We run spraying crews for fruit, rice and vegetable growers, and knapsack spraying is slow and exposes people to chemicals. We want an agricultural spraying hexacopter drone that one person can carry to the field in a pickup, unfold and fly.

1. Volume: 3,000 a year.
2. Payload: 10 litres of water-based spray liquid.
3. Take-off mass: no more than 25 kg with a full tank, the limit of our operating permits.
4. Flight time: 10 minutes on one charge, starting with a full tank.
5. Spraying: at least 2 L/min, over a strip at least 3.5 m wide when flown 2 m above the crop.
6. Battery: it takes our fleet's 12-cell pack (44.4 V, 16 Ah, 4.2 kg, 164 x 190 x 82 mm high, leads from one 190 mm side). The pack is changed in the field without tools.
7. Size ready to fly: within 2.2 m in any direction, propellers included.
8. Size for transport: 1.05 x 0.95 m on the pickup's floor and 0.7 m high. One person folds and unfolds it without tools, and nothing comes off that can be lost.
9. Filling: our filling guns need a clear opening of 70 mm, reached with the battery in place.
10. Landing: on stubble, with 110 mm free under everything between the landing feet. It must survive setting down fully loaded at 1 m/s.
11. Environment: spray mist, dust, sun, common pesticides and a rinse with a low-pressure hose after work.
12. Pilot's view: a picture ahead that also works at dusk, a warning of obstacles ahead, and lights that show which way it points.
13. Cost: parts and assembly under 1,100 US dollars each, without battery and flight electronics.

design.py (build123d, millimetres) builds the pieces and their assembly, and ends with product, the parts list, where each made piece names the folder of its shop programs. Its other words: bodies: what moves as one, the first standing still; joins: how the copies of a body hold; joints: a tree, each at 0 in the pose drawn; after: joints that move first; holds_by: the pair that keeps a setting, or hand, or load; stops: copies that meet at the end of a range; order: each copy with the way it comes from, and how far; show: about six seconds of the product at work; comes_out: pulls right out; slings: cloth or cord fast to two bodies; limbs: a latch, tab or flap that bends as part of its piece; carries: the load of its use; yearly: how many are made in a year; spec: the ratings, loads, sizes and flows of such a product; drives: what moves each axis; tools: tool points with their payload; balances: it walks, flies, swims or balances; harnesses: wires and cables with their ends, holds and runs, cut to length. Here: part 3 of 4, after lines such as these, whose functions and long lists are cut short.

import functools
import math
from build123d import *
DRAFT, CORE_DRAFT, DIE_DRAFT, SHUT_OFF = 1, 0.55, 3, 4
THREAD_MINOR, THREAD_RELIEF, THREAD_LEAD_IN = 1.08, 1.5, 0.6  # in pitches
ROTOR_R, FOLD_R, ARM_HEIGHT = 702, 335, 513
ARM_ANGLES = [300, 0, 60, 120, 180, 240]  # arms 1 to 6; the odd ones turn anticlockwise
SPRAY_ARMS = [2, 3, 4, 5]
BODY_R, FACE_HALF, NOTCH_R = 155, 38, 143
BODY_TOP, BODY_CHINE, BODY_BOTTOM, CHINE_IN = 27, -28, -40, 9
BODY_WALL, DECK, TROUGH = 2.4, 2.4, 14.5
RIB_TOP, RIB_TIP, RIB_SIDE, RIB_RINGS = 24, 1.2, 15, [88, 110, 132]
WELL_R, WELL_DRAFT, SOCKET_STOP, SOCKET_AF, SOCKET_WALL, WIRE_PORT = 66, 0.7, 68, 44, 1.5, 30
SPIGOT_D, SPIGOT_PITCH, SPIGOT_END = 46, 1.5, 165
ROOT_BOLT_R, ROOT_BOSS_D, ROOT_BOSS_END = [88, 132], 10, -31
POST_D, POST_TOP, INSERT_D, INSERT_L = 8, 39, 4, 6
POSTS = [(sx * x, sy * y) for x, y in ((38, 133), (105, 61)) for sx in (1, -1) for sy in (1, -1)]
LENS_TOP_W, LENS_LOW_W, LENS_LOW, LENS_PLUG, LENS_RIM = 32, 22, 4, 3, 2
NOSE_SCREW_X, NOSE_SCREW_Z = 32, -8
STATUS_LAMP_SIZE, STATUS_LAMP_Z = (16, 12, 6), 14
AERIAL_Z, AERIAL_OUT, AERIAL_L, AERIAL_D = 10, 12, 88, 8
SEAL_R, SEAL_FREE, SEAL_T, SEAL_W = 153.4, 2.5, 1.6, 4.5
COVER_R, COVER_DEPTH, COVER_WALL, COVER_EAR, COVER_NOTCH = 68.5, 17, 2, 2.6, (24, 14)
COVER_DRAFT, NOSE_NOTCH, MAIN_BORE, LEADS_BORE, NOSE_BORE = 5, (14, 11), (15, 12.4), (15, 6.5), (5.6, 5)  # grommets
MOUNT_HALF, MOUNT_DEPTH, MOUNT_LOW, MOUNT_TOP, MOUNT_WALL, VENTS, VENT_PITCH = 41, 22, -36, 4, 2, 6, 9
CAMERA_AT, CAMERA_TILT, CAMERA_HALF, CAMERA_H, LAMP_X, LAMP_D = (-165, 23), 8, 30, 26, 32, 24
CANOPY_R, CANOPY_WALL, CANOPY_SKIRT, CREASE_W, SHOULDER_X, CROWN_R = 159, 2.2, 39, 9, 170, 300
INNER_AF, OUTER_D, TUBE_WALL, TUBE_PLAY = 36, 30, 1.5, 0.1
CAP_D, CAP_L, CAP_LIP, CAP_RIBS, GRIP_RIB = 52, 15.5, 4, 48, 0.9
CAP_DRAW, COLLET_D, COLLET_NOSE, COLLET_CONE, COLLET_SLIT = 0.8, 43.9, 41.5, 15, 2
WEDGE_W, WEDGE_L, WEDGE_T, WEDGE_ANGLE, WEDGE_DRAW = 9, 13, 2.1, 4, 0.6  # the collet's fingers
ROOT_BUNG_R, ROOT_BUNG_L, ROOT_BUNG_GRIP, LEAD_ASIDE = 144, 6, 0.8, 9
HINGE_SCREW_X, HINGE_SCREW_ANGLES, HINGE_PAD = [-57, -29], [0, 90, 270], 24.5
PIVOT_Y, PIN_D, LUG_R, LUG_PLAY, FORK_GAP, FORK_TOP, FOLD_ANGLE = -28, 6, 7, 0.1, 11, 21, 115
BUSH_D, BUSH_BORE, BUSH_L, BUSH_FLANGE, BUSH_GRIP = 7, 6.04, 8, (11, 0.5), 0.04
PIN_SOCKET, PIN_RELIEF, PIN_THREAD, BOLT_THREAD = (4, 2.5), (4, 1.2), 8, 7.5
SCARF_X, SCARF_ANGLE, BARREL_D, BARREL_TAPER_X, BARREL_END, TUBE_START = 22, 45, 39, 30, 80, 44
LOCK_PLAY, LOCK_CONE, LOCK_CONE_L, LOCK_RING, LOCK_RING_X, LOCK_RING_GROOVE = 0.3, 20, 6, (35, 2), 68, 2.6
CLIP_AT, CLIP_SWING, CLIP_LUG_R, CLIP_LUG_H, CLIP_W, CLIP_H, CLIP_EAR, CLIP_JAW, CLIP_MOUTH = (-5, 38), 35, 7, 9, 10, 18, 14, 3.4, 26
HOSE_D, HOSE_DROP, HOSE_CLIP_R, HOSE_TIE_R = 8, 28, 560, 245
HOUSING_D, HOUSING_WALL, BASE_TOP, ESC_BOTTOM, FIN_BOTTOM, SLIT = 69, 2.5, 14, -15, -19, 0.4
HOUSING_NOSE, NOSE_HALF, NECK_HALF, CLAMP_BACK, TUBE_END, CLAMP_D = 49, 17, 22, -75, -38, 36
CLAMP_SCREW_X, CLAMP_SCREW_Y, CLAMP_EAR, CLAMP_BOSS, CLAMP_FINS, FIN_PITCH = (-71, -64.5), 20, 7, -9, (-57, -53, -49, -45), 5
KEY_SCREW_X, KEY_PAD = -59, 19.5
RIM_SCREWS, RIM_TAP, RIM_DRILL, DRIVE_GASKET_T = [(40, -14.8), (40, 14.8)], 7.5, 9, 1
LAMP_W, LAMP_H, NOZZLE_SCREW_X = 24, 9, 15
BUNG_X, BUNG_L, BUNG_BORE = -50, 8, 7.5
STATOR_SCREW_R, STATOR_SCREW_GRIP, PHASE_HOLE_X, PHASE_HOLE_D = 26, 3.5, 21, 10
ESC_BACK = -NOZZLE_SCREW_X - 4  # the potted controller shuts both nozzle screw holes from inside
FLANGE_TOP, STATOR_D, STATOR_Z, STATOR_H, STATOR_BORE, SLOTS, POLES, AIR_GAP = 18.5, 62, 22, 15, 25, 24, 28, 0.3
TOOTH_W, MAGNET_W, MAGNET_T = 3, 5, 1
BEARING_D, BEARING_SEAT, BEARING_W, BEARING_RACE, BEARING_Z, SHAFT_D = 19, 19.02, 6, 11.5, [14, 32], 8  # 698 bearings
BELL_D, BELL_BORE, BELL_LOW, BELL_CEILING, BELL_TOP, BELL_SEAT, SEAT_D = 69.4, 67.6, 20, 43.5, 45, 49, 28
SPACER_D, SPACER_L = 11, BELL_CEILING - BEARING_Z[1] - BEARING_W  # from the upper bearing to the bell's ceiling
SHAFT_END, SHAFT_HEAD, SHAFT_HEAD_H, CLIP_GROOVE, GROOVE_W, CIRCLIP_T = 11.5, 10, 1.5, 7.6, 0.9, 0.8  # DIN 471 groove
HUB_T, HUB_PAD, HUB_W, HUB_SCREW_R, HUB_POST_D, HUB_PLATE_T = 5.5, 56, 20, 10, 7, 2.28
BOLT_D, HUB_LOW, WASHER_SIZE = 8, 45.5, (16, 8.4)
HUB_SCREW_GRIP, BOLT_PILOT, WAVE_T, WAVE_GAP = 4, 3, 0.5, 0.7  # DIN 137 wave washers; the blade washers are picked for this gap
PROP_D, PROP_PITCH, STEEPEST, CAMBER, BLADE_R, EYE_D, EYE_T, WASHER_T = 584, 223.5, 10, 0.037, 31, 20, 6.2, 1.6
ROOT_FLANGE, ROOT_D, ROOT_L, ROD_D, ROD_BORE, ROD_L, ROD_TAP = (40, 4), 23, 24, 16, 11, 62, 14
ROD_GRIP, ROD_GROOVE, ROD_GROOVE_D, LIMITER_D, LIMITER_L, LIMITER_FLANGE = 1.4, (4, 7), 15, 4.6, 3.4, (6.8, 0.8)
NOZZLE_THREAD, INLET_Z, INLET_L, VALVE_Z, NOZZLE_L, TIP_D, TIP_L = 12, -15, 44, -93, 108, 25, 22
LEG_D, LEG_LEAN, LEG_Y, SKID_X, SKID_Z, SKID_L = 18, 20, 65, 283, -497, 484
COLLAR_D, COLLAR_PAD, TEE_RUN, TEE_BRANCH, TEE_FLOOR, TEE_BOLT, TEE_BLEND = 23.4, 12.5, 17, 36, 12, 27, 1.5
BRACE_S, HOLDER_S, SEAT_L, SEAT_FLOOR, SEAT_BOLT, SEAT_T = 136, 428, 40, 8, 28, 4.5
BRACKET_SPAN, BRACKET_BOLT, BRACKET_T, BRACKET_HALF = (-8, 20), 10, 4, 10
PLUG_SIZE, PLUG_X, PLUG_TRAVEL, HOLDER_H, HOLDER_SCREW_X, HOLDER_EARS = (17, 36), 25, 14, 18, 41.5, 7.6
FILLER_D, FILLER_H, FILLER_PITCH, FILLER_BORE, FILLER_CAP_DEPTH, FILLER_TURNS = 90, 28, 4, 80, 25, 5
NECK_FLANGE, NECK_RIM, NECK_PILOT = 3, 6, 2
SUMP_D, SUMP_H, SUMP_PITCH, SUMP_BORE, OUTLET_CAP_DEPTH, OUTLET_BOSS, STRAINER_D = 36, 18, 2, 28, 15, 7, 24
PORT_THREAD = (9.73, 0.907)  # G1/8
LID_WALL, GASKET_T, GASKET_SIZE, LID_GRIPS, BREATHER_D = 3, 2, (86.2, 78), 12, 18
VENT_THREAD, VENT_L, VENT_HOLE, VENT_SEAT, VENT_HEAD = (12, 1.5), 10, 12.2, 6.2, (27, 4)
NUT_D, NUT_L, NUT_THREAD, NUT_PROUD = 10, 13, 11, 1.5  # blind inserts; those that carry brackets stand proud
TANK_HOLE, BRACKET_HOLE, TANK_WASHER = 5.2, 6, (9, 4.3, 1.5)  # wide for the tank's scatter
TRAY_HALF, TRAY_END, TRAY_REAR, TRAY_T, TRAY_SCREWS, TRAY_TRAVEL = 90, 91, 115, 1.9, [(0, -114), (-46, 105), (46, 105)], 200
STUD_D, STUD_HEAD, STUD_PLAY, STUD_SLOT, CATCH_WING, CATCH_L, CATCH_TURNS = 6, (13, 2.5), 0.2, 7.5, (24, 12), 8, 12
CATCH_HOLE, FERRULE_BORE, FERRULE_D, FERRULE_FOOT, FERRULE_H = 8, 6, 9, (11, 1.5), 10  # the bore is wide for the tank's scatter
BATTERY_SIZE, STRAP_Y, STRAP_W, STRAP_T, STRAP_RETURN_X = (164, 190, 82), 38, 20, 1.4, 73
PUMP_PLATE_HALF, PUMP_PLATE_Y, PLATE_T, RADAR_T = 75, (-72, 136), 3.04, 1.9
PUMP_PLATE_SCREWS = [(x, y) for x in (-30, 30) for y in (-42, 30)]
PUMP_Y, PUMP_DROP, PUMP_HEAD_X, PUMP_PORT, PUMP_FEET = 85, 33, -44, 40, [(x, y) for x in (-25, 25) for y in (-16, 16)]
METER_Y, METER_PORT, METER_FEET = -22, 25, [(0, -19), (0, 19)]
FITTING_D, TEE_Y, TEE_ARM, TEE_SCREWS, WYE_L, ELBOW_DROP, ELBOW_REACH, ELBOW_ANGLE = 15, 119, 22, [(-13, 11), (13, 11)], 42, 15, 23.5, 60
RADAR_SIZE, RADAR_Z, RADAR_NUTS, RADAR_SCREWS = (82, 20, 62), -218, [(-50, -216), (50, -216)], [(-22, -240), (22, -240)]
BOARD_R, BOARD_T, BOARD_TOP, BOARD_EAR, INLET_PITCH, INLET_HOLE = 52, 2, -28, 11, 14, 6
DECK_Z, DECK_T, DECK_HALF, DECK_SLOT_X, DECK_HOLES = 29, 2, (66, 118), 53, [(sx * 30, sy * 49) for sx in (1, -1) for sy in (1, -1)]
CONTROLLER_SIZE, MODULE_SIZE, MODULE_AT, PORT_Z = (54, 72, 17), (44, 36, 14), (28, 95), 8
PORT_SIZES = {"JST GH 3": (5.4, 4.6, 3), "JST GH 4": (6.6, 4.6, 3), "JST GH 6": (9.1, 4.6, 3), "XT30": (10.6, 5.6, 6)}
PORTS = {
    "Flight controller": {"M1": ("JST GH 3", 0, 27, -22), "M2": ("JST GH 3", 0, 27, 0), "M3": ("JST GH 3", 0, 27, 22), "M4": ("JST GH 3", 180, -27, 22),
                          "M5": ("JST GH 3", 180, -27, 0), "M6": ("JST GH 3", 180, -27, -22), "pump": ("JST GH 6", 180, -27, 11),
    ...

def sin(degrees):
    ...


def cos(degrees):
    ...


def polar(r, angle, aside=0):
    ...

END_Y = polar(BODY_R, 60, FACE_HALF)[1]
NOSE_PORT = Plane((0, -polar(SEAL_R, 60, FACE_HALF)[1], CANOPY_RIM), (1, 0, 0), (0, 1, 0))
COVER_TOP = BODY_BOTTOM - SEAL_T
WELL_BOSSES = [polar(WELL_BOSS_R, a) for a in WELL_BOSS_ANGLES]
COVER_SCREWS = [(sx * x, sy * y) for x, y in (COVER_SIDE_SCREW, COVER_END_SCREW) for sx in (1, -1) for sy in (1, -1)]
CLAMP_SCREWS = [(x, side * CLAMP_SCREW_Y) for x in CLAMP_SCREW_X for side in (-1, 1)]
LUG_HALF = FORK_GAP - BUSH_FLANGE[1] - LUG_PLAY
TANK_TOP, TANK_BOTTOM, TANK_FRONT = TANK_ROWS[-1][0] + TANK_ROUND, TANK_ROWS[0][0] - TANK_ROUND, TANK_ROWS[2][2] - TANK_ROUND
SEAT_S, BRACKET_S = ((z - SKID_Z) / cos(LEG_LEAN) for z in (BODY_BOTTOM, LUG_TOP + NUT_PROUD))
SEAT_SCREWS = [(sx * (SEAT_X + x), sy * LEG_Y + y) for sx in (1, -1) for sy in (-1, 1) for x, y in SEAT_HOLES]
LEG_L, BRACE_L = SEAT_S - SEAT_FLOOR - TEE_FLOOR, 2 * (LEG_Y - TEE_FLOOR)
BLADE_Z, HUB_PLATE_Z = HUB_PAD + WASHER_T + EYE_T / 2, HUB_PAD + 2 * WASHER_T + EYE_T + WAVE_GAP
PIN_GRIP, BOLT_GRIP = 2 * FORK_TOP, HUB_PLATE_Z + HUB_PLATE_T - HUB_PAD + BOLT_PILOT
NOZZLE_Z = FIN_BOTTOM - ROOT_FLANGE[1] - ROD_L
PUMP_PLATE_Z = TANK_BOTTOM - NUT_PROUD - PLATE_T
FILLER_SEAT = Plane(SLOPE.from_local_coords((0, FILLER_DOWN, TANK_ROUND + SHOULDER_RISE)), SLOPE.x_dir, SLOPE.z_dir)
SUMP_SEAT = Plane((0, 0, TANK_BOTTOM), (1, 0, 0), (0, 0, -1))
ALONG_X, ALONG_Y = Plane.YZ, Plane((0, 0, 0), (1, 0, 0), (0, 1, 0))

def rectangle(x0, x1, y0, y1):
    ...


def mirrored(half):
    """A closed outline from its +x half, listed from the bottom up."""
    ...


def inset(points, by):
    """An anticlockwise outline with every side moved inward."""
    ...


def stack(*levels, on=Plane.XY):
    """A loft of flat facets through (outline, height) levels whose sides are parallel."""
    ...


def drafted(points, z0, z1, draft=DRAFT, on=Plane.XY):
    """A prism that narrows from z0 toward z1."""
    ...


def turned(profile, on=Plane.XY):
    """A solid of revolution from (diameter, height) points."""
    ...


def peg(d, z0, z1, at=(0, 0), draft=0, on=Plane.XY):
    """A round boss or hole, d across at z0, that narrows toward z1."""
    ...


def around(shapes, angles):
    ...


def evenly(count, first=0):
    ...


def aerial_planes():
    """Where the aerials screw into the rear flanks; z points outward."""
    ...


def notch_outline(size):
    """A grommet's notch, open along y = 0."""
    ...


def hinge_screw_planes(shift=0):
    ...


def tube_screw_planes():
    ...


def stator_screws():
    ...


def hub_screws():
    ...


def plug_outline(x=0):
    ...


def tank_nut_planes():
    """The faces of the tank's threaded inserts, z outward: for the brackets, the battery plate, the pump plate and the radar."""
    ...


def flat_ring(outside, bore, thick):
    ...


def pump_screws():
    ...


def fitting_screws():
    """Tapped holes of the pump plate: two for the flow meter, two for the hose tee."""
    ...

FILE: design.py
# ---------------------------------------------------------------- bought parts

def make_screw(standard, d, length):
    head, height, key = {("ISO4762", 3): (5.5, 3, 2.5), ("ISO4762", 4): (7, 4, 3), ("ISO7380", 3): (5.7, 1.65, 2), ("ISO7380", 4): (7.6, 2.2, 2.5),
                         ("ISO4026", 3): (3, 0, 1.5), ("TAPPING", 2.9): (5.5, 2.4, 0), ("TAPPING", 3.5): (6.6, 2.9, 0)}[standard, d]
    crown = {"ISO4762": [(head, 0), (head, 0.9 * height), (0.9 * head, height)], "ISO7380": [(head, 0), (head, 0.2 * height), (0.8 * head, 0.7 * height), (0.5 * head, height)],
             "TAPPING": [(head, 0), (head, 0.6 * height), (0.66 * head, height)], "ISO4026": []}[standard]
    point = [(0.78 * d, -length), (d, 0.12 * d - length)] if key else [(0.2 * d, -length), (d, 0.8 * d - length)]
    with BuildPart() as screw:
        add(turned([(0, -length), *point, (d, 0), *crown, (0, height)]))
        with BuildSketch(Plane.XY.offset(height)):
            if key:
                RegularPolygon(key / 2, 6, major_radius=False)
            else:
                Rectangle(d, 0.7)
                Rectangle(0.7, d)
        extrude(amount=-0.4 * d, mode=Mode.SUBTRACT)
    return screw.part


def make_locknut(d):
    flats, hexagon, height = {3: (5.5, 2.4, 4), 4: (7, 3.2, 5), 5: (8, 4.7, 6.2)}[d]
    with BuildPart() as nut:
        with BuildSketch():
            RegularPolygon(flats / 2, 6, major_radius=False)
        extrude(amount=hexagon)
        add(peg(flats - 0.4, hexagon, height, draft=15))
        Hole(d / 2)
    return nut.part


def make_thin_nut(d, flats, thick):
    with BuildPart() as nut:
        with BuildSketch():
            RegularPolygon(flats / 2, 6, major_radius=False)
            Circle(d / 2, mode=Mode.SUBTRACT)
        extrude(amount=thick)
    return nut.part


def make_rod_bush():
    flange, thick = LIMITER_FLANGE
    with BuildPart() as bush:
        add([peg(LIMITER_D, -LIMITER_L, 0), peg(flange, 0, thick)])
        Hole(1.6)
    return bush.part


def make_grommet(notch, wall, bore):
    """Slides into a notch, with a flange on each side of the wall."""
    width, depth = notch
    with BuildPart() as grommet:
        add(drafted(notch_outline(notch), -wall / 2, wall / 2, 0))
        add([drafted(notch_outline((width + 3, depth)), side * wall / 2, side * (wall / 2 + 1.2), 0) for side in (1, -1)])
        with BuildSketch(), Locations((0, -depth / 2)):
            SlotOverall(*bore)
        extrude(amount=wall + 1, both=True, mode=Mode.SUBTRACT)
    return grommet.part


def make_drive_grommet():
    bore, half = OUTER_D - 2 * TUBE_WALL, BUNG_L / 2
    barbs = [point for z in (-half, 0) for point in ((bore - 1, z), (bore + 0.8, z + half))]
    with BuildPart() as bung:
        add(turned([(BUNG_BORE, -half), *barbs, (BUNG_BORE, half)]))
    return bung.part


def make_vent_valve():
    """Its head keeps the tether's eye on the filler cap."""
    head, height = VENT_HEAD
    with BuildPart() as valve:
        add([peg(VENT_THREAD[0], -VENT_L, 0), peg(head, 0, height)])
        fillet(valve.edges().sort_by(Axis.Z)[-1], 1.5)
        add([peg(3, height - 1.5, height), peg(7, -VENT_L, 0)], mode=Mode.SUBTRACT)
    return valve.part


def make_hinge_bush():
    flange, thick = BUSH_FLANGE
    with BuildPart() as bush:
        add([peg(BUSH_D + BUSH_GRIP, thick - BUSH_L, 0), peg(flange, 0, thick)])
        chamfer(bush.edges().sort_by(Axis.Z)[0], 0.3)
        Hole(BUSH_BORE / 2)
    return bush.part


def make_lock_ring():
    bore, cord = LOCK_RING
    with BuildPart() as ring:
        Torus((bore + cord) / 2, cord / 2)
    return ring.part


def make_insert(length):
    with BuildPart() as insert:
        add(peg(INSERT_D, 0, -length))
        Hole(1.5)
    return insert.part


def make_tank_insert():
    with BuildPart() as nut:
        add(peg(NUT_D, 0, -NUT_L))
        fillet(nut.edges().sort_by(Axis.Z)[0], 1)
        Hole(2, NUT_THREAD)
    return nut.part


def make_plate_stud():
    head, height = STUD_HEAD
    neck = TRAY_T + STUD_PLAY
    with BuildPart() as stud:
        add([peg(4, 0, -CATCH_L), peg(STUD_D, 0, neck), peg(head, neck, neck + height)])
        chamfer(stud.edges().filter_by(GeomType.CIRCLE).group_by(SortBy.RADIUS)[-1], 0.6)
        with BuildSketch(Plane.XY.offset(neck + height)):
            RegularPolygon(1.5, 6, major_radius=False)
        extrude(amount=-2, mode=Mode.SUBTRACT)
    return stud.part


def make_plate_catch():
    with BuildPart() as catch:
        with BuildSketch():
            SlotOverall(*CATCH_WING)
        extrude(amount=7, taper=8)
        add([peg(9, 7, 9), peg(4, 0, -FERRULE_H - CATCH_L)])
    return catch.part


def make_catch_ferrule():
    """Pressed into the battery plate. The lip inside, which keeps the wing screw from coming right out, isn't drawn."""
    foot, thick = FERRULE_FOOT
    with BuildPart() as ferrule:
        add(turned([(FERRULE_BORE, -TRAY_T), (CATCH_HOLE, -TRAY_T), (CATCH_HOLE, 0), (foot, 0), (foot, thick), (FERRULE_D, thick),
                    (FERRULE_D, FERRULE_H), (FERRULE_BORE, FERRULE_H)]))
    return ferrule.part


def make_circlip():
    with BuildPart() as clip:
        add(flat_ring(11, CLIP_GROOVE, CIRCLIP_T))
        Box(8, 2, 4, align=(Align.MIN, Align.CENTER, Align.CENTER), mode=Mode.SUBTRACT)
    return clip.part


def make_stator_core():
    with BuildPart() as core:
        with BuildSketch(Plane.XY.offset(STATOR_Z)):
            Circle(STATOR_D / 2)
            Circle(STATOR_D / 2 - 1.2, mode=Mode.SUBTRACT)
            with PolarLocations(STATOR_D / 2, SLOTS, 180 / SLOTS):
                Rectangle(4, 2, mode=Mode.SUBTRACT)
            with PolarLocations(STATOR_D / 2 - 8, SLOTS):
                Rectangle(14.6, TOOTH_W)
            Circle(STATOR_BORE / 2 + 4.5)
            Circle(STATOR_BORE / 2, mode=Mode.SUBTRACT)
        extrude(amount=STATOR_H)
    return core.part


def make_stator_winding():
    inner, outer = STATOR_BORE / 2 + 5, STATOR_D / 2 - 1.6
    low, high = STATOR_Z - 2, STATOR_Z + STATOR_H + 1.8
    with BuildPart() as winding:
        coil = stack((rectangle(-2, 2, low, high), inner), (rectangle(-3.4, 3.4, low, high), outer), on=ALONG_X)
        coil -= drafted(rectangle(-TOOTH_W / 2, TOOTH_W / 2, STATOR_Z, STATOR_Z + STATOR_H), 0, STATOR_D, 0, ALONG_X)
        add(around([coil], evenly(SLOTS)))
        add(turned([(2 * inner + 2, low - 0.4), (2 * inner + 12, low - 0.4), (2 * inner + 12, low + 1), (2 * inner + 2, low + 1)]))  # links between the coils
    return winding.part


def make_magnet_ring():
    """The bell is aluminium, so the steel ring behind the magnets carries all their flux."""
    bore = STATOR_D / 2 + AIR_GAP
    with BuildPart() as ring:
        with BuildSketch(Plane.XY.offset(STATOR_Z)):
            Circle(BELL_BORE / 2 - 0.03)
            Circle(bore + MAGNET_T, mode=Mode.SUBTRACT)
            with PolarLocations(bore, POLES):
                Rectangle(MAGNET_T + 0.3, MAGNET_W, align=(Align.MIN, Align.CENTER))
        extrude(amount=STATOR_H)
    return ring.part

def make_motor_controller():
    with BuildPart() as controller:
        with BuildSketch():
            with Locations((ESC_BACK, 0)):
                RectangleRounded(42, 34, 5, align=(Align.MIN, Align.CENTER))
        extrude(amount=10)
        add(drafted(rectangle(20, HOUSING_NOSE - 5, -9, 9), 3, 9, 0))  # tongue with the lamp's diodes
        add([peg(8, -12, 8, (y, 11), on=ALONG_X) for y in (-10, 10)])  # capacitors
    return controller.part


def inlet_plane():
    return Plane((0, 0, INLET_Z), (0, 1, 0), (-sin(45), 0, cos(45)))


def make_nozzle_body():
    valve = Plane((0, 0, VALVE_Z), (0, 1, 0), (-1, 0, 0))
    with BuildPart() as nozzle:
        add(turned([(0, NOZZLE_THREAD), (NOZZLE_THREAD, NOZZLE_THREAD), (NOZZLE_THREAD, 0), (ROD_D, 0), (ROD_D, VALVE_Z + 14), (20, VALVE_Z + 12), (20, -NOZZLE_L), (0, -NOZZLE_L)]))
        add(turned([(0, 0), (9, 0), (9, 22), (FITTING_D - 1, 25), (FITTING_D - 1, INLET_L), (0, INLET_L)], inlet_plane()))
        add(turned([(0, 0), (14, 0), (14, 12), (25, 12), (25, 22), (15, 23), (15, 33), (0, 33)], valve))  # anti-drip valve
        add([peg(5, INLET_Z + 3, -NOZZLE_L), peg(4.6, 0, INLET_L, on=inlet_plane())], mode=Mode.SUBTRACT)
    return nozzle.part


def make_nozzle_tip():
    with BuildPart() as tip:
        add(turned([(5, 0), (TIP_D - 2, 0), (TIP_D, -2), (TIP_D, 8 - TIP_L), (17, 2 - TIP_L), (9, -TIP_L), (1.2, -TIP_L), (1.2, 2 - TIP_L), (5, 5 - TIP_L)]))
        add(around([drafted(rectangle(10, TIP_D / 2 + 1.5, -1.5, 1.5), -2, 8 - TIP_L)], evenly(6)))
    return tip.part


def push_in_port(plane, start, end):
    """A push-in socket with its release collar, along the plane's z."""
    return turned([(0, start), (FITTING_D, start), (FITTING_D, end - 3), (11, end - 3), (11, end - 1.5), (14, end - 1.5), (14, end), (0, end)], plane)


def facing(origin, way):
    return Plane(origin, z_dir=way)


def make_outlet_elbow():
    port = facing((0, 0, ELBOW_DROP), (1, 0, 0))
    with BuildPart() as elbow:
        with BuildSketch():
            RegularPolygon(6.5, 6, major_radius=False)
        extrude(amount=5)
        add([peg(PORT_THREAD[0], 0, -6), peg(FITTING_D + 0.6, 5, ELBOW_DROP + 8), push_in_port(port, 0, ELBOW_REACH)])
        add([peg(6, -6, ELBOW_DROP + 4), peg(5.6, 0, ELBOW_REACH, on=port)], mode=Mode.SUBTRACT)
    return elbow.part


def make_strainer():
    with BuildPart() as strainer:
        add(turned([(SUMP_D - 2.4, 0), (SUMP_D - 2.4, GASKET_T), (STRAINER_D, GASKET_T), (STRAINER_D - 2, 26), (0, 26), (0, 25), (STRAINER_D - 4, 25), (STRAINER_D - 2, 0)]))
        add(around([drafted(rectangle(5, 15, -0.6, 0.6), 5, 23, 0)], evenly(12)), mode=Mode.SUBTRACT)
    return strainer.part


def make_hose_tee():
    ports = [facing((0, 0, 0), way) for way in ((1, 0, 0), (-1, 0, 0), (0, 1, 0))]
    with BuildPart() as tee:
        Box(FITTING_D + 1, FITTING_D + 1, FITTING_D + 1)
        add([push_in_port(port, 0, TEE_ARM) for port in ports])
        add(drafted(rectangle(-17, 17, 0, 15), -FITTING_D / 2 - 0.5, -FITTING_D / 2 + 2.5, 0))
        add([peg(6, -4, TEE_ARM, on=port) for port in ports], mode=Mode.SUBTRACT)
        add([peg(HOSE_D, 8, TEE_ARM, on=port) for port in ports[:2]], mode=Mode.SUBTRACT)
        with Locations(TEE_SCREWS):
            Hole(1.6)
    return tee.part


def make_hose_wye():
    """Its stem plugs into the tee; the two sockets face +x."""
    ports = [facing((0, y, 0), (1, 0, 0)) for y in (-8, 8)]
    with BuildPart() as wye:
        with BuildSketch(ALONG_X.offset(12)):
            SlotCenterToCenter(16, FITTING_D + 0.6)
        extrude(amount=12)
        add([peg(HOSE_D, -14, 0, on=ALONG_X), peg(12, 0, 12, on=ALONG_X), *(push_in_port(port, 24, WYE_L) for port in ports)])
        add([peg(5.6, -14, 16, on=ALONG_X), drafted(rectangle(15, 21, -12, 12), -3, 3, 0), *(peg(5.6, 20, WYE_L, on=port) for port in ports)], mode=Mode.SUBTRACT)
    return wye.part


def make_flow_meter():
    """Hangs from z = 0."""
    ports = [facing((0, 0, -PUMP_DROP), (0, way, 0)) for way in (-1, 1)]
    with BuildPart() as meter:
        with BuildSketch():
            SlotCenterToCenter(38, 10)
        extrude(amount=-3)
        with BuildSketch():
            RectangleRounded(26, 26, 5)
        extrude(amount=-PUMP_DROP - 11)
        add([push_in_port(port, 0, METER_PORT) for port in ports])
        add(peg(6, -METER_PORT, METER_PORT, on=ports[0]), mode=Mode.SUBTRACT)
        with Locations([(y, x) for x, y in METER_FEET]):
            Hole(1.6)
    return meter.part


def make_pump():
    """Hangs from z = 0: diaphragm head, crankcase on its foot, and the motor's can."""
    shaft, head = facing((0, 0, -PUMP_DROP), (1, 0, 0)), PUMP_HEAD_X
    ports = [facing((head, 0, -PUMP_DROP), (0, way, 0)) for way in (-1, 1)]
    with BuildPart() as pump:
        with BuildSketch():
            RectangleRounded(62, 44, 5)
        extrude(amount=-10)
        add(turned([(0, head - 17), (34, head - 17), (38, head - 12), (56, head - 11), (56, head + 11), (50, head + 13), (50, 10), (52, 10), (52, 52), (46, 56), (0, 56)], shaft))
        add([peg(7, head - 13, head + 11, polar(27, a), on=shaft) for a in evenly(4, 45)])
        add([push_in_port(port, 0, PUMP_PORT) for port in ports])
        add([peg(6, -PUMP_PORT, PUMP_PORT, on=ports[0]), peg(43, 14, 56, on=shaft), peg(6.1, -20, 14, on=shaft)], mode=Mode.SUBTRACT)
        add([peg(4, 0, -9, at) for at in PUMP_FEET], mode=Mode.SUBTRACT)
    return pump.part


def make_pump_rotor():
    with BuildPart() as rotor:
        add(turned([(0, -20), (6, -20), (6, 15), (42, 15), (42, 53), (38, 55), (0, 55)], ALONG_X))
        add([peg(7, 50, 55, polar(12, a), on=ALONG_X) for a in evenly(6)], mode=Mode.SUBTRACT)
    return rotor.part


def make_radar():
    """Its back lies on z = 0."""
    width, depth, height = RADAR_SIZE
    with BuildPart() as radar:
        with BuildSketch():
            RectangleRounded(width, height, 7)
        extrude(amount=depth)
        fillet(radar.edges().group_by(Axis.Z)[-1], 3)
        add(drafted(rectangle(-6, 6, height / 2, height / 2 + 13), 2, depth - 4, 0))  # its socket faces sideways
        add([peg(3, 0, 8, (x, z - RADAR_Z)) for x, z in RADAR_SCREWS], mode=Mode.SUBTRACT)
    return radar.part


def make_camera():
    """z looks forward from the tilt axis."""
    with BuildPart() as camera:
        with BuildSketch(Plane.XY.offset(-8)):
            RectangleRounded(2 * CAMERA_HALF, CAMERA_H, 3)
        extrude(amount=17)
        with BuildSketch(Plane.XY.offset(9)):
            SlotCenterToCenter(2 * LAMP_X, CAMERA_H)
        extrude(amount=10)
        chamfer(camera.edges().group_by(Axis.Z)[-1], 0.8)
        add([peg(LAMP_D, 19, 27, (x, 0), 8) for x in (-LAMP_X, LAMP_X)] + [peg(20, 19, 23, draft=15)])
        add([peg(15, 25, 27, (x, 0)) for x in (-LAMP_X, LAMP_X)] + [peg(12, 23, 21, draft=45)], mode=Mode.SUBTRACT)
        add([peg(3, side * CAMERA_HALF, side * (CAMERA_HALF - 7), on=ALONG_X) for side in (-1, 1)], mode=Mode.SUBTRACT)
    return camera.part


def make_camera_lamp():
    with BuildPart() as lamp:
        add(peg(15, 0, 2.6))
        fillet(lamp.edges().sort_by(Axis.Z)[-1], 0.6)
    return lamp.part


def make_module(name, size):
    """A cased electronic unit with its sockets."""
    with BuildPart() as module:
        with BuildSketch():
            RectangleRounded(*size[:2], 2)
        extrude(amount=size[2])
        chamfer(module.edges().group_by(Axis.Z)[-1], 1)
        for plug, way, x, y in PORTS.get(name, {}).values():
            wide, high, deep = PORT_SIZES[plug]
            with Locations(Location((x, y, PORT_Z), way)):
                Box(2 * deep, wide, high, mode=Mode.SUBTRACT)
    return module.part


def make_aerial():
    """z runs out of the body, x down the whip."""
    with BuildPart() as aerial:
        add(turned([(0, -6), (6, -6), (6, 0), (10, 0), (10, AERIAL_OUT + 4), (8, AERIAL_OUT + 5), (0, AERIAL_OUT + 5)]))
        add(peg(AERIAL_D, 0, AERIAL_L, (0, AERIAL_OUT), CORE_DRAFT, ALONG_X))
    return aerial.part


def make_battery():
    width, length, height = BATTERY_SIZE
    with BuildPart() as battery:
        with BuildSketch():
            RectangleRounded(width, length, 8)
        extrude(amount=height)
        fillet(battery.edges().group_by(Axis.Z)[-1], 4)
        for side in (-1, 1):  # panels in the end caps
            with BuildSketch(Plane.XZ.offset(side * length / 2)):
                with Locations((0, height / 2 - 1)), GridLocations(66, 46, 2, 2):
                    RectangleRounded(56, 24, 3)
            extrude(amount=1.5, both=True, mode=Mode.SUBTRACT)
            with BuildSketch(Plane.YZ.offset(side * width / 2)):  # and in the flanks
                with Locations((0, height / 2 - 1)):
                    RectangleRounded(46, 62, 3)
            extrude(amount=1.5, both=True, mode=Mode.SUBTRACT)
        add(drafted(rectangle(-86, -62, 26, 50), width / 2 - 2, width / 2 + 16, 8, ALONG_X))  # boot of the leads
    return battery.part


def make_strap():
    width, _, height = BATTERY_SIZE
    with BuildPart() as strap:
        with BuildSketch(Plane.XZ) as loop:
            inner, under = STRAP_RETURN_X + STRAP_T / 2, -STRAP_T - TRAY_T
            Polygon(*mirrored([(inner, 0), (inner, under), (width / 2, under), (width / 2, height)]), align=None)
            fillet(loop.vertices().group_by(Axis.Y)[-1], 4)
            held = loop.face()
            offset(amount=STRAP_T)
            add(held, mode=Mode.SUBTRACT)
        extrude(amount=STRAP_W / 2, both=True)
    return strap.part


def make_power_socket():
    with BuildPart() as socket:
        add([drafted(plug_outline(), -HOLDER_H / 2, HOLDER_H / 2, 0), drafted(inset(plug_outline(), -1.5), HOLDER_H / 2, HOLDER_H / 2 + 7, 8)])
        add(drafted(inset(plug_outline(), 1.5), -HOLDER_H / 2, 2, 0), mode=Mode.SUBTRACT)
    return socket.part


def make_power_plug():
    with BuildPart() as plug:
        add([drafted(inset(plug_outline(), 1.5), -HOLDER_H / 2, 1, 0), drafted(inset(plug_outline(), -1), -HOLDER_H / 2, -HOLDER_H / 2 - 20, 3)])
    return plug.part


# ---------------------------------------------------------------- where the copies stand

def each(frames, *places):
    return [frame * place for frame in frames for place in places]


def at_height(points, z, turn=Location()):
    return [Pos(x, y, z) * turn for x, y in points]


def cross_bolts(side):
    """The heads (1) or nuts (-1) of the landing gear's cross bolts."""
    through_tee = [Pos(0, y, side * COLLAR_PAD) * (UPRIGHT if side > 0 else FLIP) for y in (0, TEE_BOLT)]
    collars = [(leg, s) for s in (SEAT_S - SEAT_BOLT, BRACKET_S + BRACKET_BOLT) for leg in range(4)] + [(0, HOLDER_S)]
    return each(TEES, *through_tee) + [LEGS[k] * Pos(0, 0, s) * Rot(90 * side * LEG_INWARD[k], 0, 0) * Pos(0, 0, COLLAR_PAD) for k, s in collars]


UPRIGHT, FLIP, OUTWARD, FORWARD = Location(), Rot(180, 0, 0), ALONG_X.location, Plane.XZ.location
FRAME = Pos(0, 0, ARM_HEIGHT)
ARMS = [FRAME * Rot(0, 0, angle) for angle in ARM_ANGLES]
FOLDS, DRIVES = each(ARMS, Pos(FOLD_R, 0, 0)), each(ARMS, Pos(ROTOR_R, 0, 0))
HUBS = each(DRIVES, Rot(0, 0, 90))
BLADE_BOLTS = [Rot(0, 0, angle) * Pos(BLADE_R, 0, 0) for angle in (0, 180)]
TUBE_PEGS = each(FOLDS, *(plane.offset(-0.12).location for plane in tube_screw_planes()))
SPRAYS = [DRIVES[n - 1] for n in SPRAY_ARMS]
ROD_BUSHES = each(SPRAYS, *(Pos(x, 0, FIN_BOTTOM - LIMITER_L) * FLIP for x in (-NOZZLE_SCREW_X, NOZZLE_SCREW_X)))
SKIDS = [FRAME * Rot(0, 0, angle) * Pos(SKID_X, 0, SKID_Z) * Rot(0, -LEG_LEAN, 0) for angle in (0, 180)]
LEGS, LEG_INWARD = each(SKIDS, Pos(0, -LEG_Y, 0), Pos(0, LEG_Y, 0)), [1, -1, 1, -1]
TEES = each(LEGS, OUTWARD) + [leg * Pos(0, 0, BRACE_S) * OUTWARD * Rot(0, 0, -90 * way) for leg, way in zip(LEGS, LEG_INWARD)]
HOLDER = LEGS[0] * Pos(0, 0, HOLDER_S)
NOSE, TAIL = FRAME * Pos(0, -END_Y, 0) * FORWARD, FRAME * Rot(0, 0, 180) * Pos(0, -END_Y, 0) * FORWARD
COVER_PORTS = [FRAME * Rot(0, 0, angle) * Pos(COVER_R - COVER_WALL / 2, 0, COVER_TOP) * Rot(0, COVER_DRAFT, 0) * OUTWARD for angle in (0, 180)]
CAMERA = FRAME * Pos(0, *CAMERA_AT) * Rot(CAMERA_TILT, 0, 0) * FORWARD
FILLER, SUMP = FRAME * FILLER_SEAT.offset(FILLER_H).location, FRAME * SUMP_SEAT.offset(SUMP_H).location
TANK_HANGERS = [FRAME * plane.offset(BRACKET_T).location for plane in tank_nut_planes()[:4]]
LID_LIFT = Pos(0, 0, 0.85 * GASKET_T)
ELBOW = SUMP * LID_LIFT * Pos(0, 0, OUTLET_BOSS) * Rot(0, 0, ELBOW_ANGLE)
PUMP_PLATE = FRAME * Pos(0, 0, PUMP_PLATE_Z)
PUMP, METER = PUMP_PLATE * Pos(0, PUMP_Y, 0), PUMP_PLATE * Pos(PUMP_HEAD_X, METER_Y, 0)
HOSE_TEE = PUMP_PLATE * Pos(0, TEE_Y, PLATE_T + FITTING_D / 2 + 0.5)
RADAR = FRAME * Pos(0, TANK_FRONT - NUT_PROUD, RADAR_Z) * FORWARD
TRAY = FRAME * Pos(0, 0, TANK_TOP)
BATTERY = TRAY * Pos(0, 0, TRAY_T + STRAP_T)
UNITS = {name: FRAME * Pos(sx * MODULE_AT[0], sy * MODULE_AT[1], DECK_Z + DECK_T) for name, sx, sy in
         (("Flight controller", 0, 0), ("Power module", -1, 1), ("Radio receiver", 1, 1), ("CAN hub", -1, -1), ("Satellite receiver", 1, -1))}

PLACES = {
    "Body": [FRAME],
    "Arm socket": ARMS,
    "Canopy insert": each([FRAME], *at_height(POSTS, POST_TOP)),
    "Canopy seal": [FRAME * Pos(0, 0, BODY_TOP)],
    "Canopy": [FRAME],
    "Canopy screw": each([FRAME], *at_height(POSTS, POST_TOP + CANOPY_WALL)),
    "Distribution board": [FRAME * Pos(0, 0, BOARD_TOP - BOARD_T)],
    "Board screw": each([FRAME], *at_height(WELL_BOSSES, BOARD_TOP - BOARD_T, FLIP)),
    "Cover seal": [FRAME * Pos(0, 0, BODY_BOTTOM - SEAL_FREE)],
    "Bottom cover": [FRAME * Pos(0, 0, COVER_TOP)],
    "Main grommet": [COVER_PORTS[0]],
    "Lead grommet": [COVER_PORTS[1]],
    "Nose grommet": [FRAME * NOSE_PORT.location],
    "Cover screw": each([FRAME], *at_height(COVER_SCREWS, COVER_TOP - COVER_EAR, FLIP)),
    "Equipment plate": [FRAME * Pos(0, 0, DECK_Z)],
    "Plate screw": each([FRAME], *at_height(WELL_BOSSES, DECK_Z + DECK_T)),
    **{name: [place] for name, place in UNITS.items()},
    "Tail lens": [TAIL],
    "Status lamp": [TAIL * Pos(0, STATUS_LAMP_Z, -LENS_PLUG) * FLIP],
    "Aerial": [FRAME * plane.location for plane in aerial_planes()],
    "Aerial nut": [FRAME * plane.offset(-BODY_WALL - 0.4).location * FLIP for plane in aerial_planes()],
    "Camera mount": [NOSE],
    "Mount screw": each([NOSE], *(Pos(x, NOSE_SCREW_Z, MOUNT_WALL) for x in (-NOSE_SCREW_X, NOSE_SCREW_X))),
    "Camera": [CAMERA],
    "Camera lamp": each([CAMERA], Pos(-LAMP_X, 0, 25), Pos(LAMP_X, 0, 25)),
    "Camera screw": [CAMERA * Rot(0, angle, 0) * Pos(0, 0, CAMERA_HALF + 2.87) for angle in (90, -90)],
    "Root collet": each(ARMS, Pos(SPIGOT_END + WEDGE_DRAW, 0, 0) * OUTWARD),
    "Root cap": each(ARMS, Pos(BODY_R + CAP_DRAW, 0, 0) * OUTWARD),
    "Inner tube": each(ARMS, Pos(SOCKET_STOP, 0, 0)),
    "Root bolt": each(ARMS, *(Pos(r, 0, RIB_TOP) for r in ROOT_BOLT_R)),
    "Root grommet": each(ARMS, Pos(ROOT_BUNG_R, 0, 0) * OUTWARD),
    "Inner hinge": FOLDS,
    "Hinge screw": each(FOLDS, *(plane.offset(HINGE_PAD).location for plane in hinge_screw_planes())),
    "Hinge pin": each(FOLDS, Pos(0, PIVOT_Y, FORK_TOP)),
    "Hinge bush": each(FOLDS, Pos(0, PIVOT_Y, LUG_HALF), Pos(0, PIVOT_Y, -LUG_HALF) * FLIP),
    "Hinge nut": each(FOLDS, Pos(0, PIVOT_Y, -FORK_TOP) * FLIP),
    "Arm clip": each(FOLDS, Pos(CLIP_AT) * FORWARD),
    "Clip screw": each(FOLDS, Pos(*CLIP_AT, CLIP_EAR)),
    "Clip nut": each(FOLDS, Pos(*CLIP_AT, -CLIP_EAR) * FLIP),
    "Outer hinge": FOLDS,
    "Outer tube": each(FOLDS, Pos(TUBE_START, 0, 0)),
    "Lock ring": each(FOLDS, Pos(LOCK_RING_X, 0, 0) * OUTWARD),
    "Tube insert": TUBE_PEGS,
    "Tube screw": TUBE_PEGS,
    "Drive grommet": each(DRIVES, Pos(BUNG_X, 0, 0) * OUTWARD),
    "Lock sleeve": each(FOLDS, OUTWARD),
    "Motor base": DRIVES,
    "Controller cover": DRIVES,
    "Clamp screw": each(DRIVES, *at_height(CLAMP_SCREWS, CLAMP_EAR)),
    "Drive gasket": each(DRIVES, Pos(0, 0, -SLIT)),
    "Rim screw": each(DRIVES, *at_height(RIM_SCREWS, ESC_BOTTOM + 1, FLIP)),
    "Key screw": each(DRIVES, Pos(KEY_SCREW_X, 0, KEY_PAD)),
    "Phase grommet": each(DRIVES, Pos(PHASE_HOLE_X, 0, BASE_TOP)),
    "Motor controller": each(DRIVES, Pos(0, 0, ESC_BOTTOM + HOUSING_WALL)),
    "Lamp lens": each(DRIVES, Pos(HOUSING_NOSE, 0, 0) * OUTWARD),
    "Stator hub": DRIVES,
    "Stator screw": each(DRIVES, *at_height(stator_screws(), BASE_TOP - STATOR_SCREW_GRIP, FLIP)),
    "Stator core": DRIVES,
    "Stator winding": DRIVES,
    "Bearing outer ring": each(DRIVES, *(Pos(0, 0, z) for z in BEARING_Z)),
    "Bearing inner ring": each(DRIVES, *(Pos(0, 0, z) for z in BEARING_Z)),
    "Shaft spacer": each(DRIVES, Pos(0, 0, BEARING_Z[1] + BEARING_W)),
    "Motor shaft": DRIVES,
    "Circlip": each(DRIVES, Pos(0, 0, BEARING_Z[0] - 0.85)),
    "Bell": DRIVES,
    "Magnet ring": DRIVES,
    "Propeller hub": HUBS,
    "Hub screw": each(HUBS, *at_height(hub_screws(), BELL_SEAT + HUB_SCREW_GRIP)),
    "Blade washer": each(each(HUBS, *BLADE_BOLTS), Pos(0, 0, HUB_PAD), Pos(0, 0, BLADE_Z + EYE_T / 2)),
    "Wave washer": each(each(HUBS, *BLADE_BOLTS), Pos(0, 0, HUB_PLATE_Z - WAVE_GAP)),
    "Blade CCW": each(each(HUBS[0::2], *BLADE_BOLTS), Pos(0, 0, BLADE_Z)),
    "Blade CW": each(each(HUBS[1::2], *BLADE_BOLTS), Pos(0, 0, BLADE_Z)),
    "Hub plate": each(HUBS, Pos(0, 0, HUB_PLATE_Z)),
    "Blade bolt": each(each(HUBS, *BLADE_BOLTS), Pos(0, 0, HUB_PLATE_Z + HUB_PLATE_T)),
    "Hose clip": each(SPRAYS, Pos(HOSE_CLIP_R - ROTOR_R, 0, 0) * OUTWARD),
    "Rod root": each(SPRAYS, Pos(0, 0, FIN_BOTTOM)),
    "Rod bush": ROD_BUSHES,
    "Rod screw": each(ROD_BUSHES, Pos(0, 0, LIMITER_FLANGE[1])),
    "Drop rod": each(SPRAYS, Pos(0, 0, NOZZLE_Z)),
    "Nozzle body": each(SPRAYS, Pos(0, 0, NOZZLE_Z)),
    "Nozzle tip": each(SPRAYS, Pos(0, 0, NOZZLE_Z - NOZZLE_L)),
    "Leg seat": each(LEGS, Pos(0, 0, SEAT_S)),
    "Seat screw": each([FRAME], *at_height(SEAT_SCREWS, BODY_BOTTOM - SEAT_T, FLIP)),
    "Leg": each(LEGS, Pos(0, 0, TEE_FLOOR)),
    "Plug holder": [HOLDER],
    "Power socket": [HOLDER * Pos(PLUG_X, 0, 0)],
    "Holder screw": [HOLDER * Pos(HOLDER_SCREW_X, -HOLDER_EARS / 2, 0) * FORWARD],
    "Holder nut": [HOLDER * Pos(HOLDER_SCREW_X, HOLDER_EARS / 2, 0) * ALONG_Y.location * Rot(0, 0, 30)],
    "Power plug": [HOLDER * Pos(PLUG_X, 0, 0)],
    "Tank bracket": each(LEGS, Pos(0, 0, BRACKET_S)),
    "Tee": TEES,
    "Brace": each(SKIDS, Pos(0, -BRACE_L / 2, BRACE_S) * ALONG_Y.location),
    "Skid": each(SKIDS, Pos(0, -SKID_L / 2, 0) * ALONG_Y.location),
    "Skid sleeve": each(SKIDS, Pos(0, -SKID_L / 2, 0) * FORWARD, Pos(0, SKID_L / 2, 0) * ALONG_Y.location),
    "Cross bolt": cross_bolts(1),
    "Cross nut": cross_bolts(-1),
    "Tank": [FRAME],
    "Filler neck": [FRAME * FILLER_SEAT.location],
    "Outlet neck": [FRAME * SUMP_SEAT.location],
    "Tank insert": [FRAME * plane.location for plane in tank_nut_planes()],
    "Tank washer": TANK_HANGERS,
    "Tank screw": each(TANK_HANGERS, Pos(0, 0, TANK_WASHER[2])),
    "Filler gasket": [FILLER],
    "Filler cap": [FILLER * LID_LIFT],
    "Vent valve": [FILLER * LID_LIFT * Pos(0, 0, VENT_SEAT)],
    "Vent nut": [FILLER * LID_LIFT * FLIP],
    "Cap tether": [FILLER * Pos(0, 0, NECK_FLANGE - FILLER_H) * Rot(0, 0, 90)],
    "Strainer": [SUMP * LID_LIFT * FLIP],
    "Outlet cap": [SUMP * LID_LIFT],
    "Outlet elbow": [ELBOW],
    "Pump plate": [PUMP_PLATE],
    "Pump plate screw": each([PUMP_PLATE], *at_height(PUMP_PLATE_SCREWS, 0, FLIP)),
    "Pump": [PUMP],
    "Pump rotor": [PUMP * Pos(0, 0, -PUMP_DROP)],
    "Pump screw": each([PUMP_PLATE], *at_height(pump_screws(), PLATE_T)),
    "Flow meter": [METER],
    "Hose tee": [HOSE_TEE],
    "Hose wye": [HOSE_TEE * Rot(0, 0, angle) * Pos(TEE_ARM, 0, 0) for angle in (0, 180)],
    "Fitting screw": each([PUMP_PLATE], *at_height(fitting_screws()[:2], -3, FLIP), *at_height(fitting_screws()[2:], PLATE_T + 3)),
    "Radar bracket": [RADAR],
    "Radar": [RADAR * Pos(0, 0, RADAR_T)],
    "Radar screw": [RADAR * Pos(x, z - RADAR_Z, 0) * FLIP for x, z in RADAR_SCREWS],
    "Radar bracket screw": [RADAR * Pos(x, z - RADAR_Z, RADAR_T) for x, z in RADAR_NUTS],
    "Battery plate": [TRAY],
    "Catch ferrule": each([TRAY], *at_height(TRAY_SCREWS[:1], TRAY_T)),
    "Plate catch": each([TRAY], *at_height(TRAY_SCREWS[:1], TRAY_T + FERRULE_H)),
    "Plate stud": each([TRAY], *at_height(TRAY_SCREWS[1:], 0)),
    "Battery": [BATTERY],
    "Strap": each([BATTERY], Pos(0, -STRAP_Y, 0), Pos(0, STRAP_Y, 0)),
}


def copies(*names):
    return [f"{name}-{k + 1}" for name in names for k in range(len(PLACES[name]))]


def on_arm(n, *names):
    """The copies of these pieces that belong to arm n."""
    found = []
    for name in names:
        arms = SPRAY_ARMS if name in SPRAY_PIECES else ARM_NUMBERS
        share = len(PLACES[name]) // len(arms)
        found += copies(name)[arms.index(n) * share:][:share] if n in arms else []
    return found


def spot(frame, *point):
    return [round(v, 3) for v in (frame * Pos(*point)).position]


def way(frame, *direction):
    return [round(v, 6) for v in ((frame * Pos(*direction)).position - frame.position).normalized()]


ARM_NUMBERS = [1, 2, 3, 4, 5, 6]
SPRAY_PIECES = ["Hose clip", "Rod root", "Rod bush", "Rod screw", "Drop rod", "Nozzle body", "Nozzle tip"]
UP, DOWN = [0, 0, 1], [0, 0, -1]


def blades(n):
    return copies("Blade CCW" if n % 2 else "Blade CW")[(n - 1) // 2 * 2:][:2]


# ---------------------------------------------------------------- pieces, joints and order

def made(material, finish, **more):
    return {"material": material, "finish": finish, **more}


def bought(name, material, finish, grams, **more):
    return {"bought": name, "material": material, "finish": finish, "grams": grams, **more}


def thread(male, d, pitch, start, end):
    return {"male": male, "d": d, "pitch": pitch, "from": list(start), "to": list(end)}


# Every screw in a metal thread without a lock nut takes medium thread locker, as do the blade bolts and nozzles
SCREWS = {"Canopy screw": ("ISO7380", 3, 8), "Board screw": ("TAPPING", 2.9, 9.5), "Cover screw": ("TAPPING", 2.9, 13), "Plate screw": ("TAPPING", 2.9, 9.5),
          "Mount screw": ("TAPPING", 2.9, 9.5), "Camera screw": ("ISO7380", 3, 8), "Root bolt": ("ISO4762", 4, 55), "Hinge screw": ("ISO7380", 3, 8),
          "Clip screw": ("ISO4762", 4, 35), "Tube screw": ("ISO4026", 3, 6), "Clamp screw": ("ISO4762", 3, 16), "Stator screw": ("ISO7380", 3, 8),
          "Hub screw": ("ISO7380", 3, 10), "Rod screw": ("ISO4762", 3, 10), "Seat screw": ("TAPPING", 3.5, 16), "Cross bolt": ("ISO4762", 3, 30),
          "Tank screw": ("ISO4762", 4, 14), "Pump plate screw": ("ISO7380", 4, 12), "Pump screw": ("ISO7380", 4, 10), "Fitting screw": ("ISO7380", 3, 6),
          "Radar screw": ("ISO7380", 3, 8), "Radar bracket screw": ("ISO7380", 4, 10), "Holder screw": ("ISO4762", 3, 12),
          "Rim screw": ("ISO7380", 3, 20), "Key screw": ("ISO7380", 3, 6)}
NYLON, GREY, BLACK, ANODISED = "PA6-GF30", "#303134 plastic", "black plastic", "black anodised"
STATOR = "wound stator 62 x 15, 24 slots, 180 rpm/V, 12S"
CATCH_NAME = "spring-loaded captive wing screw M4 with press-in ferrule"
PUMP_NAME, CAMERA_NAME = "diaphragm pump with brushless motor and driver, 5 L/min, 3.5 bar, 48 V 60 W", "FPV camera with two lamps, 14 to 72 V 8 W"
NOZZLE, POWER_PLUG = "extension nozzle with anti-drip valve, 8 mm push-in inlet and 110-015 fan tip", "anti-spark connector QS9, 160 A lasting, 350 A for seconds"
MADE = {
    "Body": made(NYLON, GREY),
    "Arm socket": made(NYLON, GREY, threads=[thread(True, SPIGOT_D, SPIGOT_PITCH, (BODY_R + 1, 0, 0), (SPIGOT_END, 0, 0))]),
    "Canopy": made("PC-ABS", "white paint"),
    "Canopy seal": made("foam", "black rubber"),
    "Distribution board": made("FR4", "green plastic"),  # varnished against moisture, with its contacts masked
    "Cover seal": made("foam", "black rubber"),
    "Bottom cover": made(NYLON, GREY),
    "Equipment plate": made("phenolic laminate", BLACK),
    "Tail lens": made("PC", "clear"),
    "Camera mount": made(NYLON, GREY),
    "Root cap": made(NYLON, GREY, threads=[thread(False, SPIGOT_D, SPIGOT_PITCH, (0, 0, 0), (0, 0, CAP_L - CAP_LIP))]),
    "Root collet": made(NYLON, BLACK),
    "Root grommet": made("rubber EPDM", "black rubber"),
    "Inner hinge": made(NYLON, GREY),
    "Hinge pin": made("stainless steel 304", "stainless steel"),
    "Arm clip": made("PA6", GREY),
    "Outer hinge": made(NYLON, GREY),
    "Lock sleeve": made(NYLON, GREY),
    "Motor base": made("aluminium A380", "#2b2c2e paint"),
    "Controller cover": made("aluminium A380", "#2b2c2e paint"),
    "Drive gasket": made("rubber EPDM", "black rubber"),
    "Lamp lens": made("PC", "clear"),
    "Stator hub": made("aluminium 6061-T6", ANODISED),
    "Motor shaft": made("stainless steel 420", "stainless steel"),
    "Bell": made("aluminium 6061-T6", ANODISED),  # balanced with putty once its magnets and shaft are in
    "Propeller hub": made("aluminium A380", "black paint", threads=[thread(False, 5, 0.8, (x, 0, HUB_PAD - BOLT_PILOT), (x, 0, HUB_LOW)) for x in (-BLADE_R, BLADE_R)]),
    "Blade CCW": made(NYLON, BLACK),
    "Blade CW": made(NYLON, BLACK),
    "Hub plate": made("aluminium 5052-H32", ANODISED),
    "Blade bolt": made("stainless steel 304", "stainless steel", threads=[thread(True, 5, 0.8, (0, 0, -BOLT_GRIP - PIN_RELIEF[1]), (0, 0, -BOLT_GRIP - BOLT_THREAD))]),
    "Hose clip": made("PA6", BLACK, flexible=True),
    "Rod root": made("silicone", "black rubber"),
    "Drop rod": made("aluminium 6061-T6", ANODISED),
    "Leg seat": made(NYLON, GREY),
    "Leg": made("aluminium 6061-T6", ANODISED),
    "Plug holder": made(NYLON, BLACK),
    "Tank bracket": made(NYLON, BLACK),
    "Tee": made(NYLON, GREY),
    "Brace": made("aluminium 6061-T6", ANODISED),
    "Skid": made("aluminium 6061-T6", ANODISED),
    "Skid sleeve": made("foam", "black rubber"),
    "Tank": made("HDPE", "white plastic"),
    "Filler neck": made("HDPE", "white plastic", threads=[thread(True, FILLER_D, FILLER_PITCH, (0, 0, NECK_FLANGE + THREAD_RELIEF * FILLER_PITCH), (0, 0, FILLER_H))]),
    "Outlet neck": made("HDPE", "white plastic", threads=[thread(True, SUMP_D, SUMP_PITCH, (0, 0, NECK_FLANGE + THREAD_RELIEF * SUMP_PITCH), (0, 0, SUMP_H))]),
    "Filler gasket": made("rubber EPDM", "black rubber"),
    "Filler cap": made("PP", BLACK, threads=[thread(False, FILLER_D, FILLER_PITCH, (0, 0, -FILLER_CAP_DEPTH), (0, 0, 0))]),
    "Cap tether": made("PP", BLACK, flexible=True),
    "Outlet cap": made("PP", BLACK, threads=[thread(False, SUMP_D, SUMP_PITCH, (0, 0, -OUTLET_CAP_DEPTH), (0, 0, 0))]),

    "Pump plate": made("aluminium 5052-H32", ANODISED),
    "Radar bracket": made("aluminium 5052-H32", ANODISED),
    "Battery plate": made("aluminium 5052-H32", ANODISED),
}
BOUGHT = {
    **{name: {"bought": f"{standard} {'' if standard == 'TAPPING' else 'M'}{d}x{length}", "finish": "stainless steel"} for name, (standard, d, length) in SCREWS.items()},
    "Canopy insert": {"bought": "INSERT M3x6"},
    "Tube insert": {"bought": "INSERT M3x4"},
    "Lock ring": {"bought": "ORING {}x{}".format(*LOCK_RING)},
    "Wave washer": {"bought": "DIN137 M8", "finish": "stainless steel"},
    "Tank washer": bought("thick washer 4.3 x 9 x 1.5", "stainless steel", "stainless steel", 0.6),
    "Aerial nut": {"bought": "ISO4035 M6x0.75", "finish": "stainless steel"},
    "Holder nut": {"bought": "ISO10511 M3", "finish": "stainless steel"},
    "Rod bush": bought("flanged compression limiter for M3, 3.4 long", "stainless steel", "stainless steel", 0.4),
    "Main grommet": bought("slit slide-in rubber grommet 24 x 14, 2 mm panel, 15 x 12.4 opening", "rubber EPDM", "black rubber", 1),
    "Lead grommet": bought("slit slide-in rubber grommet 24 x 14, 2 mm panel, 15 x 6.5 opening", "rubber EPDM", "black rubber", 1.2),
    "Nose grommet": bought("slit slide-in rubber grommet 14 x 11, 1.3 mm panel, 5 mm opening", "rubber EPDM", "black rubber", 0.5),
    "Drive grommet": bought("slit barbed rubber grommet for a 27 mm tube bore, 7.5 mm opening", "rubber EPDM", "black rubber", 4.5),
    "Phase grommet": bought("silicone wire seal for three AWG14 leads in a 10 mm hole", "silicone", "black rubber", 0.2),
    "Vent valve": bought("screw-in pressure and vacuum relief valve M12 x 1.5 with its seal, 20 mbar", "PP", BLACK, 4, threads=[thread(True, *VENT_THREAD, (0, 0, 0), (0, 0, -VENT_L))]),
    "Vent nut": bought("gland lock nut M12 x 1.5", "stainless steel", "stainless steel", 2, threads=[thread(False, *VENT_THREAD, (0, 0, 0), (0, 0, 3))]),
    "Hinge bush": bought("flanged polymer plain bush 6 x 7 x 8, flange 11 x 0.5", "acetal", BLACK, 0.2),
    "Blade washer": {"bought": "NYLON M8", "finish": BLACK},
    "Hinge nut": {"bought": "ISO7040 M5", "finish": "stainless steel"},
    "Clip nut": {"bought": "ISO10511 M4", "finish": "stainless steel"},
    "Cross nut": {"bought": "ISO10511 M3", "finish": "stainless steel"},
    "Bearing outer ring": {"bought": "BEARING 698"},
    "Bearing inner ring": {"bought": "BEARING 698"},
    "Shaft spacer": bought(f"spacer ring {SHAFT_D} x {SPACER_D} x {SPACER_L}", "stainless steel", "stainless steel", 1.9),  # picked for 0.1 of end float
    "Circlip": bought("shaft circlip DIN 471 8 x 0.8, groove 7.6 x 0.9", "spring steel", "blackened steel", 0.2, flexible=True),
    "Inner tube": bought("octagonal carbon fibre tube 36 x 1.5, cut and drilled", "carbon fibre", "#2a2b2d plastic", 64),
    "Outer tube": bought("carbon fibre tube 30 x 1.5, cut and drilled", "carbon fibre", "#2a2b2d plastic", 60),
    "Stator core": bought(STATOR, "electrical steel", "steel", 170),
    "Stator winding": bought(STATOR, "copper", "copper", 74),
    "Magnet ring": bought("rotor ring with 28 neodymium magnets N42SH for a 62 x 15 stator", "steel", "nickel", 50),
    "Motor controller": bought("potted sensorless FOC speed controller, 12S 80 A, with lamp", "epoxy", BLACK, 55),
    "Nozzle body": bought(NOZZLE, "acetal", GREY, 45, threads=[thread(True, NOZZLE_THREAD, 1, (0, 0, 0), (0, 0, NOZZLE_THREAD))]),
    "Nozzle tip": bought(NOZZLE, "acetal", "#d9cf3a plastic", 9),
    "Flight controller": bought("agricultural flight controller, 5 V 5 W", "aluminium", ANODISED, 90),
    "Power module": bought("power module with battery voltage sense, 60 V to 5 V 3 A", "aluminium", ANODISED, 40),
    "Radio receiver": bought("control, telemetry and video receiver, 5 V 2 W", "aluminium", "aluminium", 30),
    "CAN hub": bought("CAN hub with converter, 60 V to 12 V 2 A", "aluminium", ANODISED, 40),
    "Satellite receiver": bought("GNSS receiver with antenna and compass, 5 V 0.5 W", "ABS", "white plastic", 40),
    "Status lamp": bought("status LED module, 5 V 0.5 W", "PC", "green plastic", 6),
    "Aerial": bought("2.4 GHz whip aerial with M6 stud", "TPE", BLACK, 12, threads=[thread(True, 6, 0.75, (0, 0, 0), (0, 0, -6))]),
    "Camera": bought(CAMERA_NAME, "aluminium", "#3a3b3e paint", 75, threads=[thread(False, 3, 0.5, (s * CAMERA_HALF, 0, 0), (s * (CAMERA_HALF - 7), 0, 0)) for s in (1, -1)]),
    "Camera lamp": bought(CAMERA_NAME, "PC", "#f4f2df plastic", 1),
    "Radar": bought("obstacle radar with CAN socket, 12 V 3 W", "aluminium", "#3a3b3e paint", 115,
                    threads=[thread(False, 3, 0.5, (x, z - RADAR_Z, 0), (x, z - RADAR_Z, 8)) for x, z in RADAR_SCREWS]),
    "Power socket": bought(POWER_PLUG + ", shrouded pins", "PA6", "#d9b21e plastic", 18),
    "Power plug": bought(POWER_PLUG + ", recessed live contacts", "PA6", BLACK, 18),
    "Tank insert": bought("blind knurled heat-set insert M4, for a 10 mm pocket, 13 long", "stainless steel", "stainless steel", 6.5, threads=[thread(False, 4, 0.7, (0, 0, 0), (0, 0, -NUT_THREAD))]),
    "Strainer": bought("sump strainer with moulded-on sealing flange, 36 mm", "rubber EPDM", "grey plastic", 5),
    "Outlet elbow": bought("push-in elbow G1/8, 8 mm tube, 10 bar", "PBT", BLACK, 14, threads=[thread(True, *PORT_THREAD, (0, 0, 0), (0, 0, -6))]),
    "Pump": bought(PUMP_NAME, NYLON, GREY, 270, threads=[thread(False, 4, 0.7, (x, y, 0), (x, y, -9)) for x, y in PUMP_FEET]),
    "Pump rotor": bought(PUMP_NAME, "stainless steel", ANODISED, 70),
    "Flow meter": bought("turbine flow meter, 8 mm push-in ports, 5 V 0.1 W", "acetal", GREY, 40),
    "Hose tee": bought("push-in tee, 8 mm tube, 10 bar", "PBT", BLACK, 14),
    "Hose wye": bought("plug-in Y piece, 8 mm tube, 10 bar", "PBT", BLACK, 14),
    "Plate stud": bought("low-head shoulder screw M4 x 8, shoulder 6 x 2.1", "stainless steel", "stainless steel", 3.5, threads=[thread(True, 4, 0.7, (0, 0, 0), (0, 0, -CATCH_L))]),
    "Catch ferrule": bought(CATCH_NAME, "aluminium", "aluminium", 1.2),
    "Plate catch": bought(CATCH_NAME, "stainless steel", BLACK, 6, threads=[thread(True, 4, 0.7, (0, 0, -FERRULE_H), (0, 0, -FERRULE_H - CATCH_L))]),
    "Battery": bought("lithium polymer battery 12S 44.4 V 16 Ah 25C with protection board and thermistor", "lithium polymer", "#8c939b plastic", 4200),
    "Strap": bought("hook-and-loop battery strap 20 x 600", "fabric", BLACK, 12, flexible=True),
}


def pairs(first, second, how):
    """One join for each copy of the first piece, to the copy of the second that it sits on."""
    many, few = copies(first), copies(second)
    return [[copy, few[k * len(few) // len(many)], how] for k, copy in enumerate(many)]


def joins():
    listed = [("Arm socket", "Body", "overmould"),
              ("Tank insert", "Tank", "press"),  # set hot into blind moulded pockets, since the rotational mould holds no inserts
              ("Canopy insert", "Body", "press"), ("Tube insert", "Outer hinge", "press"),  # knurled and set hot
              ("Inner tube", "Inner hinge", "glue"), ("Outer tube", "Outer hinge", "glue"),  # bedded in epoxy; the screws clock them and back the bond up
              ("Hinge bush", "Outer hinge", "press"), ("Root grommet", "Inner tube", "press"), ("Phase grommet", "Stator hub", "press"),
              ("Cover seal", "Body", "glue"), ("Drive gasket", "Controller cover", "glue"),  # self-adhesive
              ("Canopy seal", "Body", "glue"), ("Tail lens", "Body", "glue"), ("Lamp lens", "Controller cover", "glue"),
              ("Status lamp", "Tail lens", "glue"), *((name, "Equipment plate", "glue") for name in UNITS),  # double-sided tape that peels off
              ("Motor base", "Outer tube", "clamp"), ("Power socket", "Plug holder", "clamp"),
              ("Motor controller", "Controller cover", "glue"),  # potted with heat-conducting resin
              ("Stator core", "Stator hub", "glue"), ("Bearing outer ring", "Stator hub", "glue"), ("Magnet ring", "Bell", "glue"), ("Motor shaft", "Bell", "press"),
              ("Bearing inner ring", "Motor shaft", "press"),  # a size-on-size push fit between spacer and circlip, so that the bell lifts off
              ("Drop rod", "Rod root", "press"), ("Drive grommet", "Outer tube", "press"), ("Skid sleeve", "Skid", "press"),
              ("Hose wye", "Hose tee", "press"),  # held by the push-in collet's teeth
              ("Catch ferrule", "Battery plate", "press"),
              ("Filler neck", "Tank", "weld"), ("Outlet neck", "Tank", "weld"), ("Cap tether", "Filler neck", "press"), ("Filler gasket", "Filler cap", "press")]
    return [join for row in listed for join in pairs(*row)] + [[*on_arm(n, "Hose clip", "Outer tube"), "snap"] for n in SPRAY_ARMS]
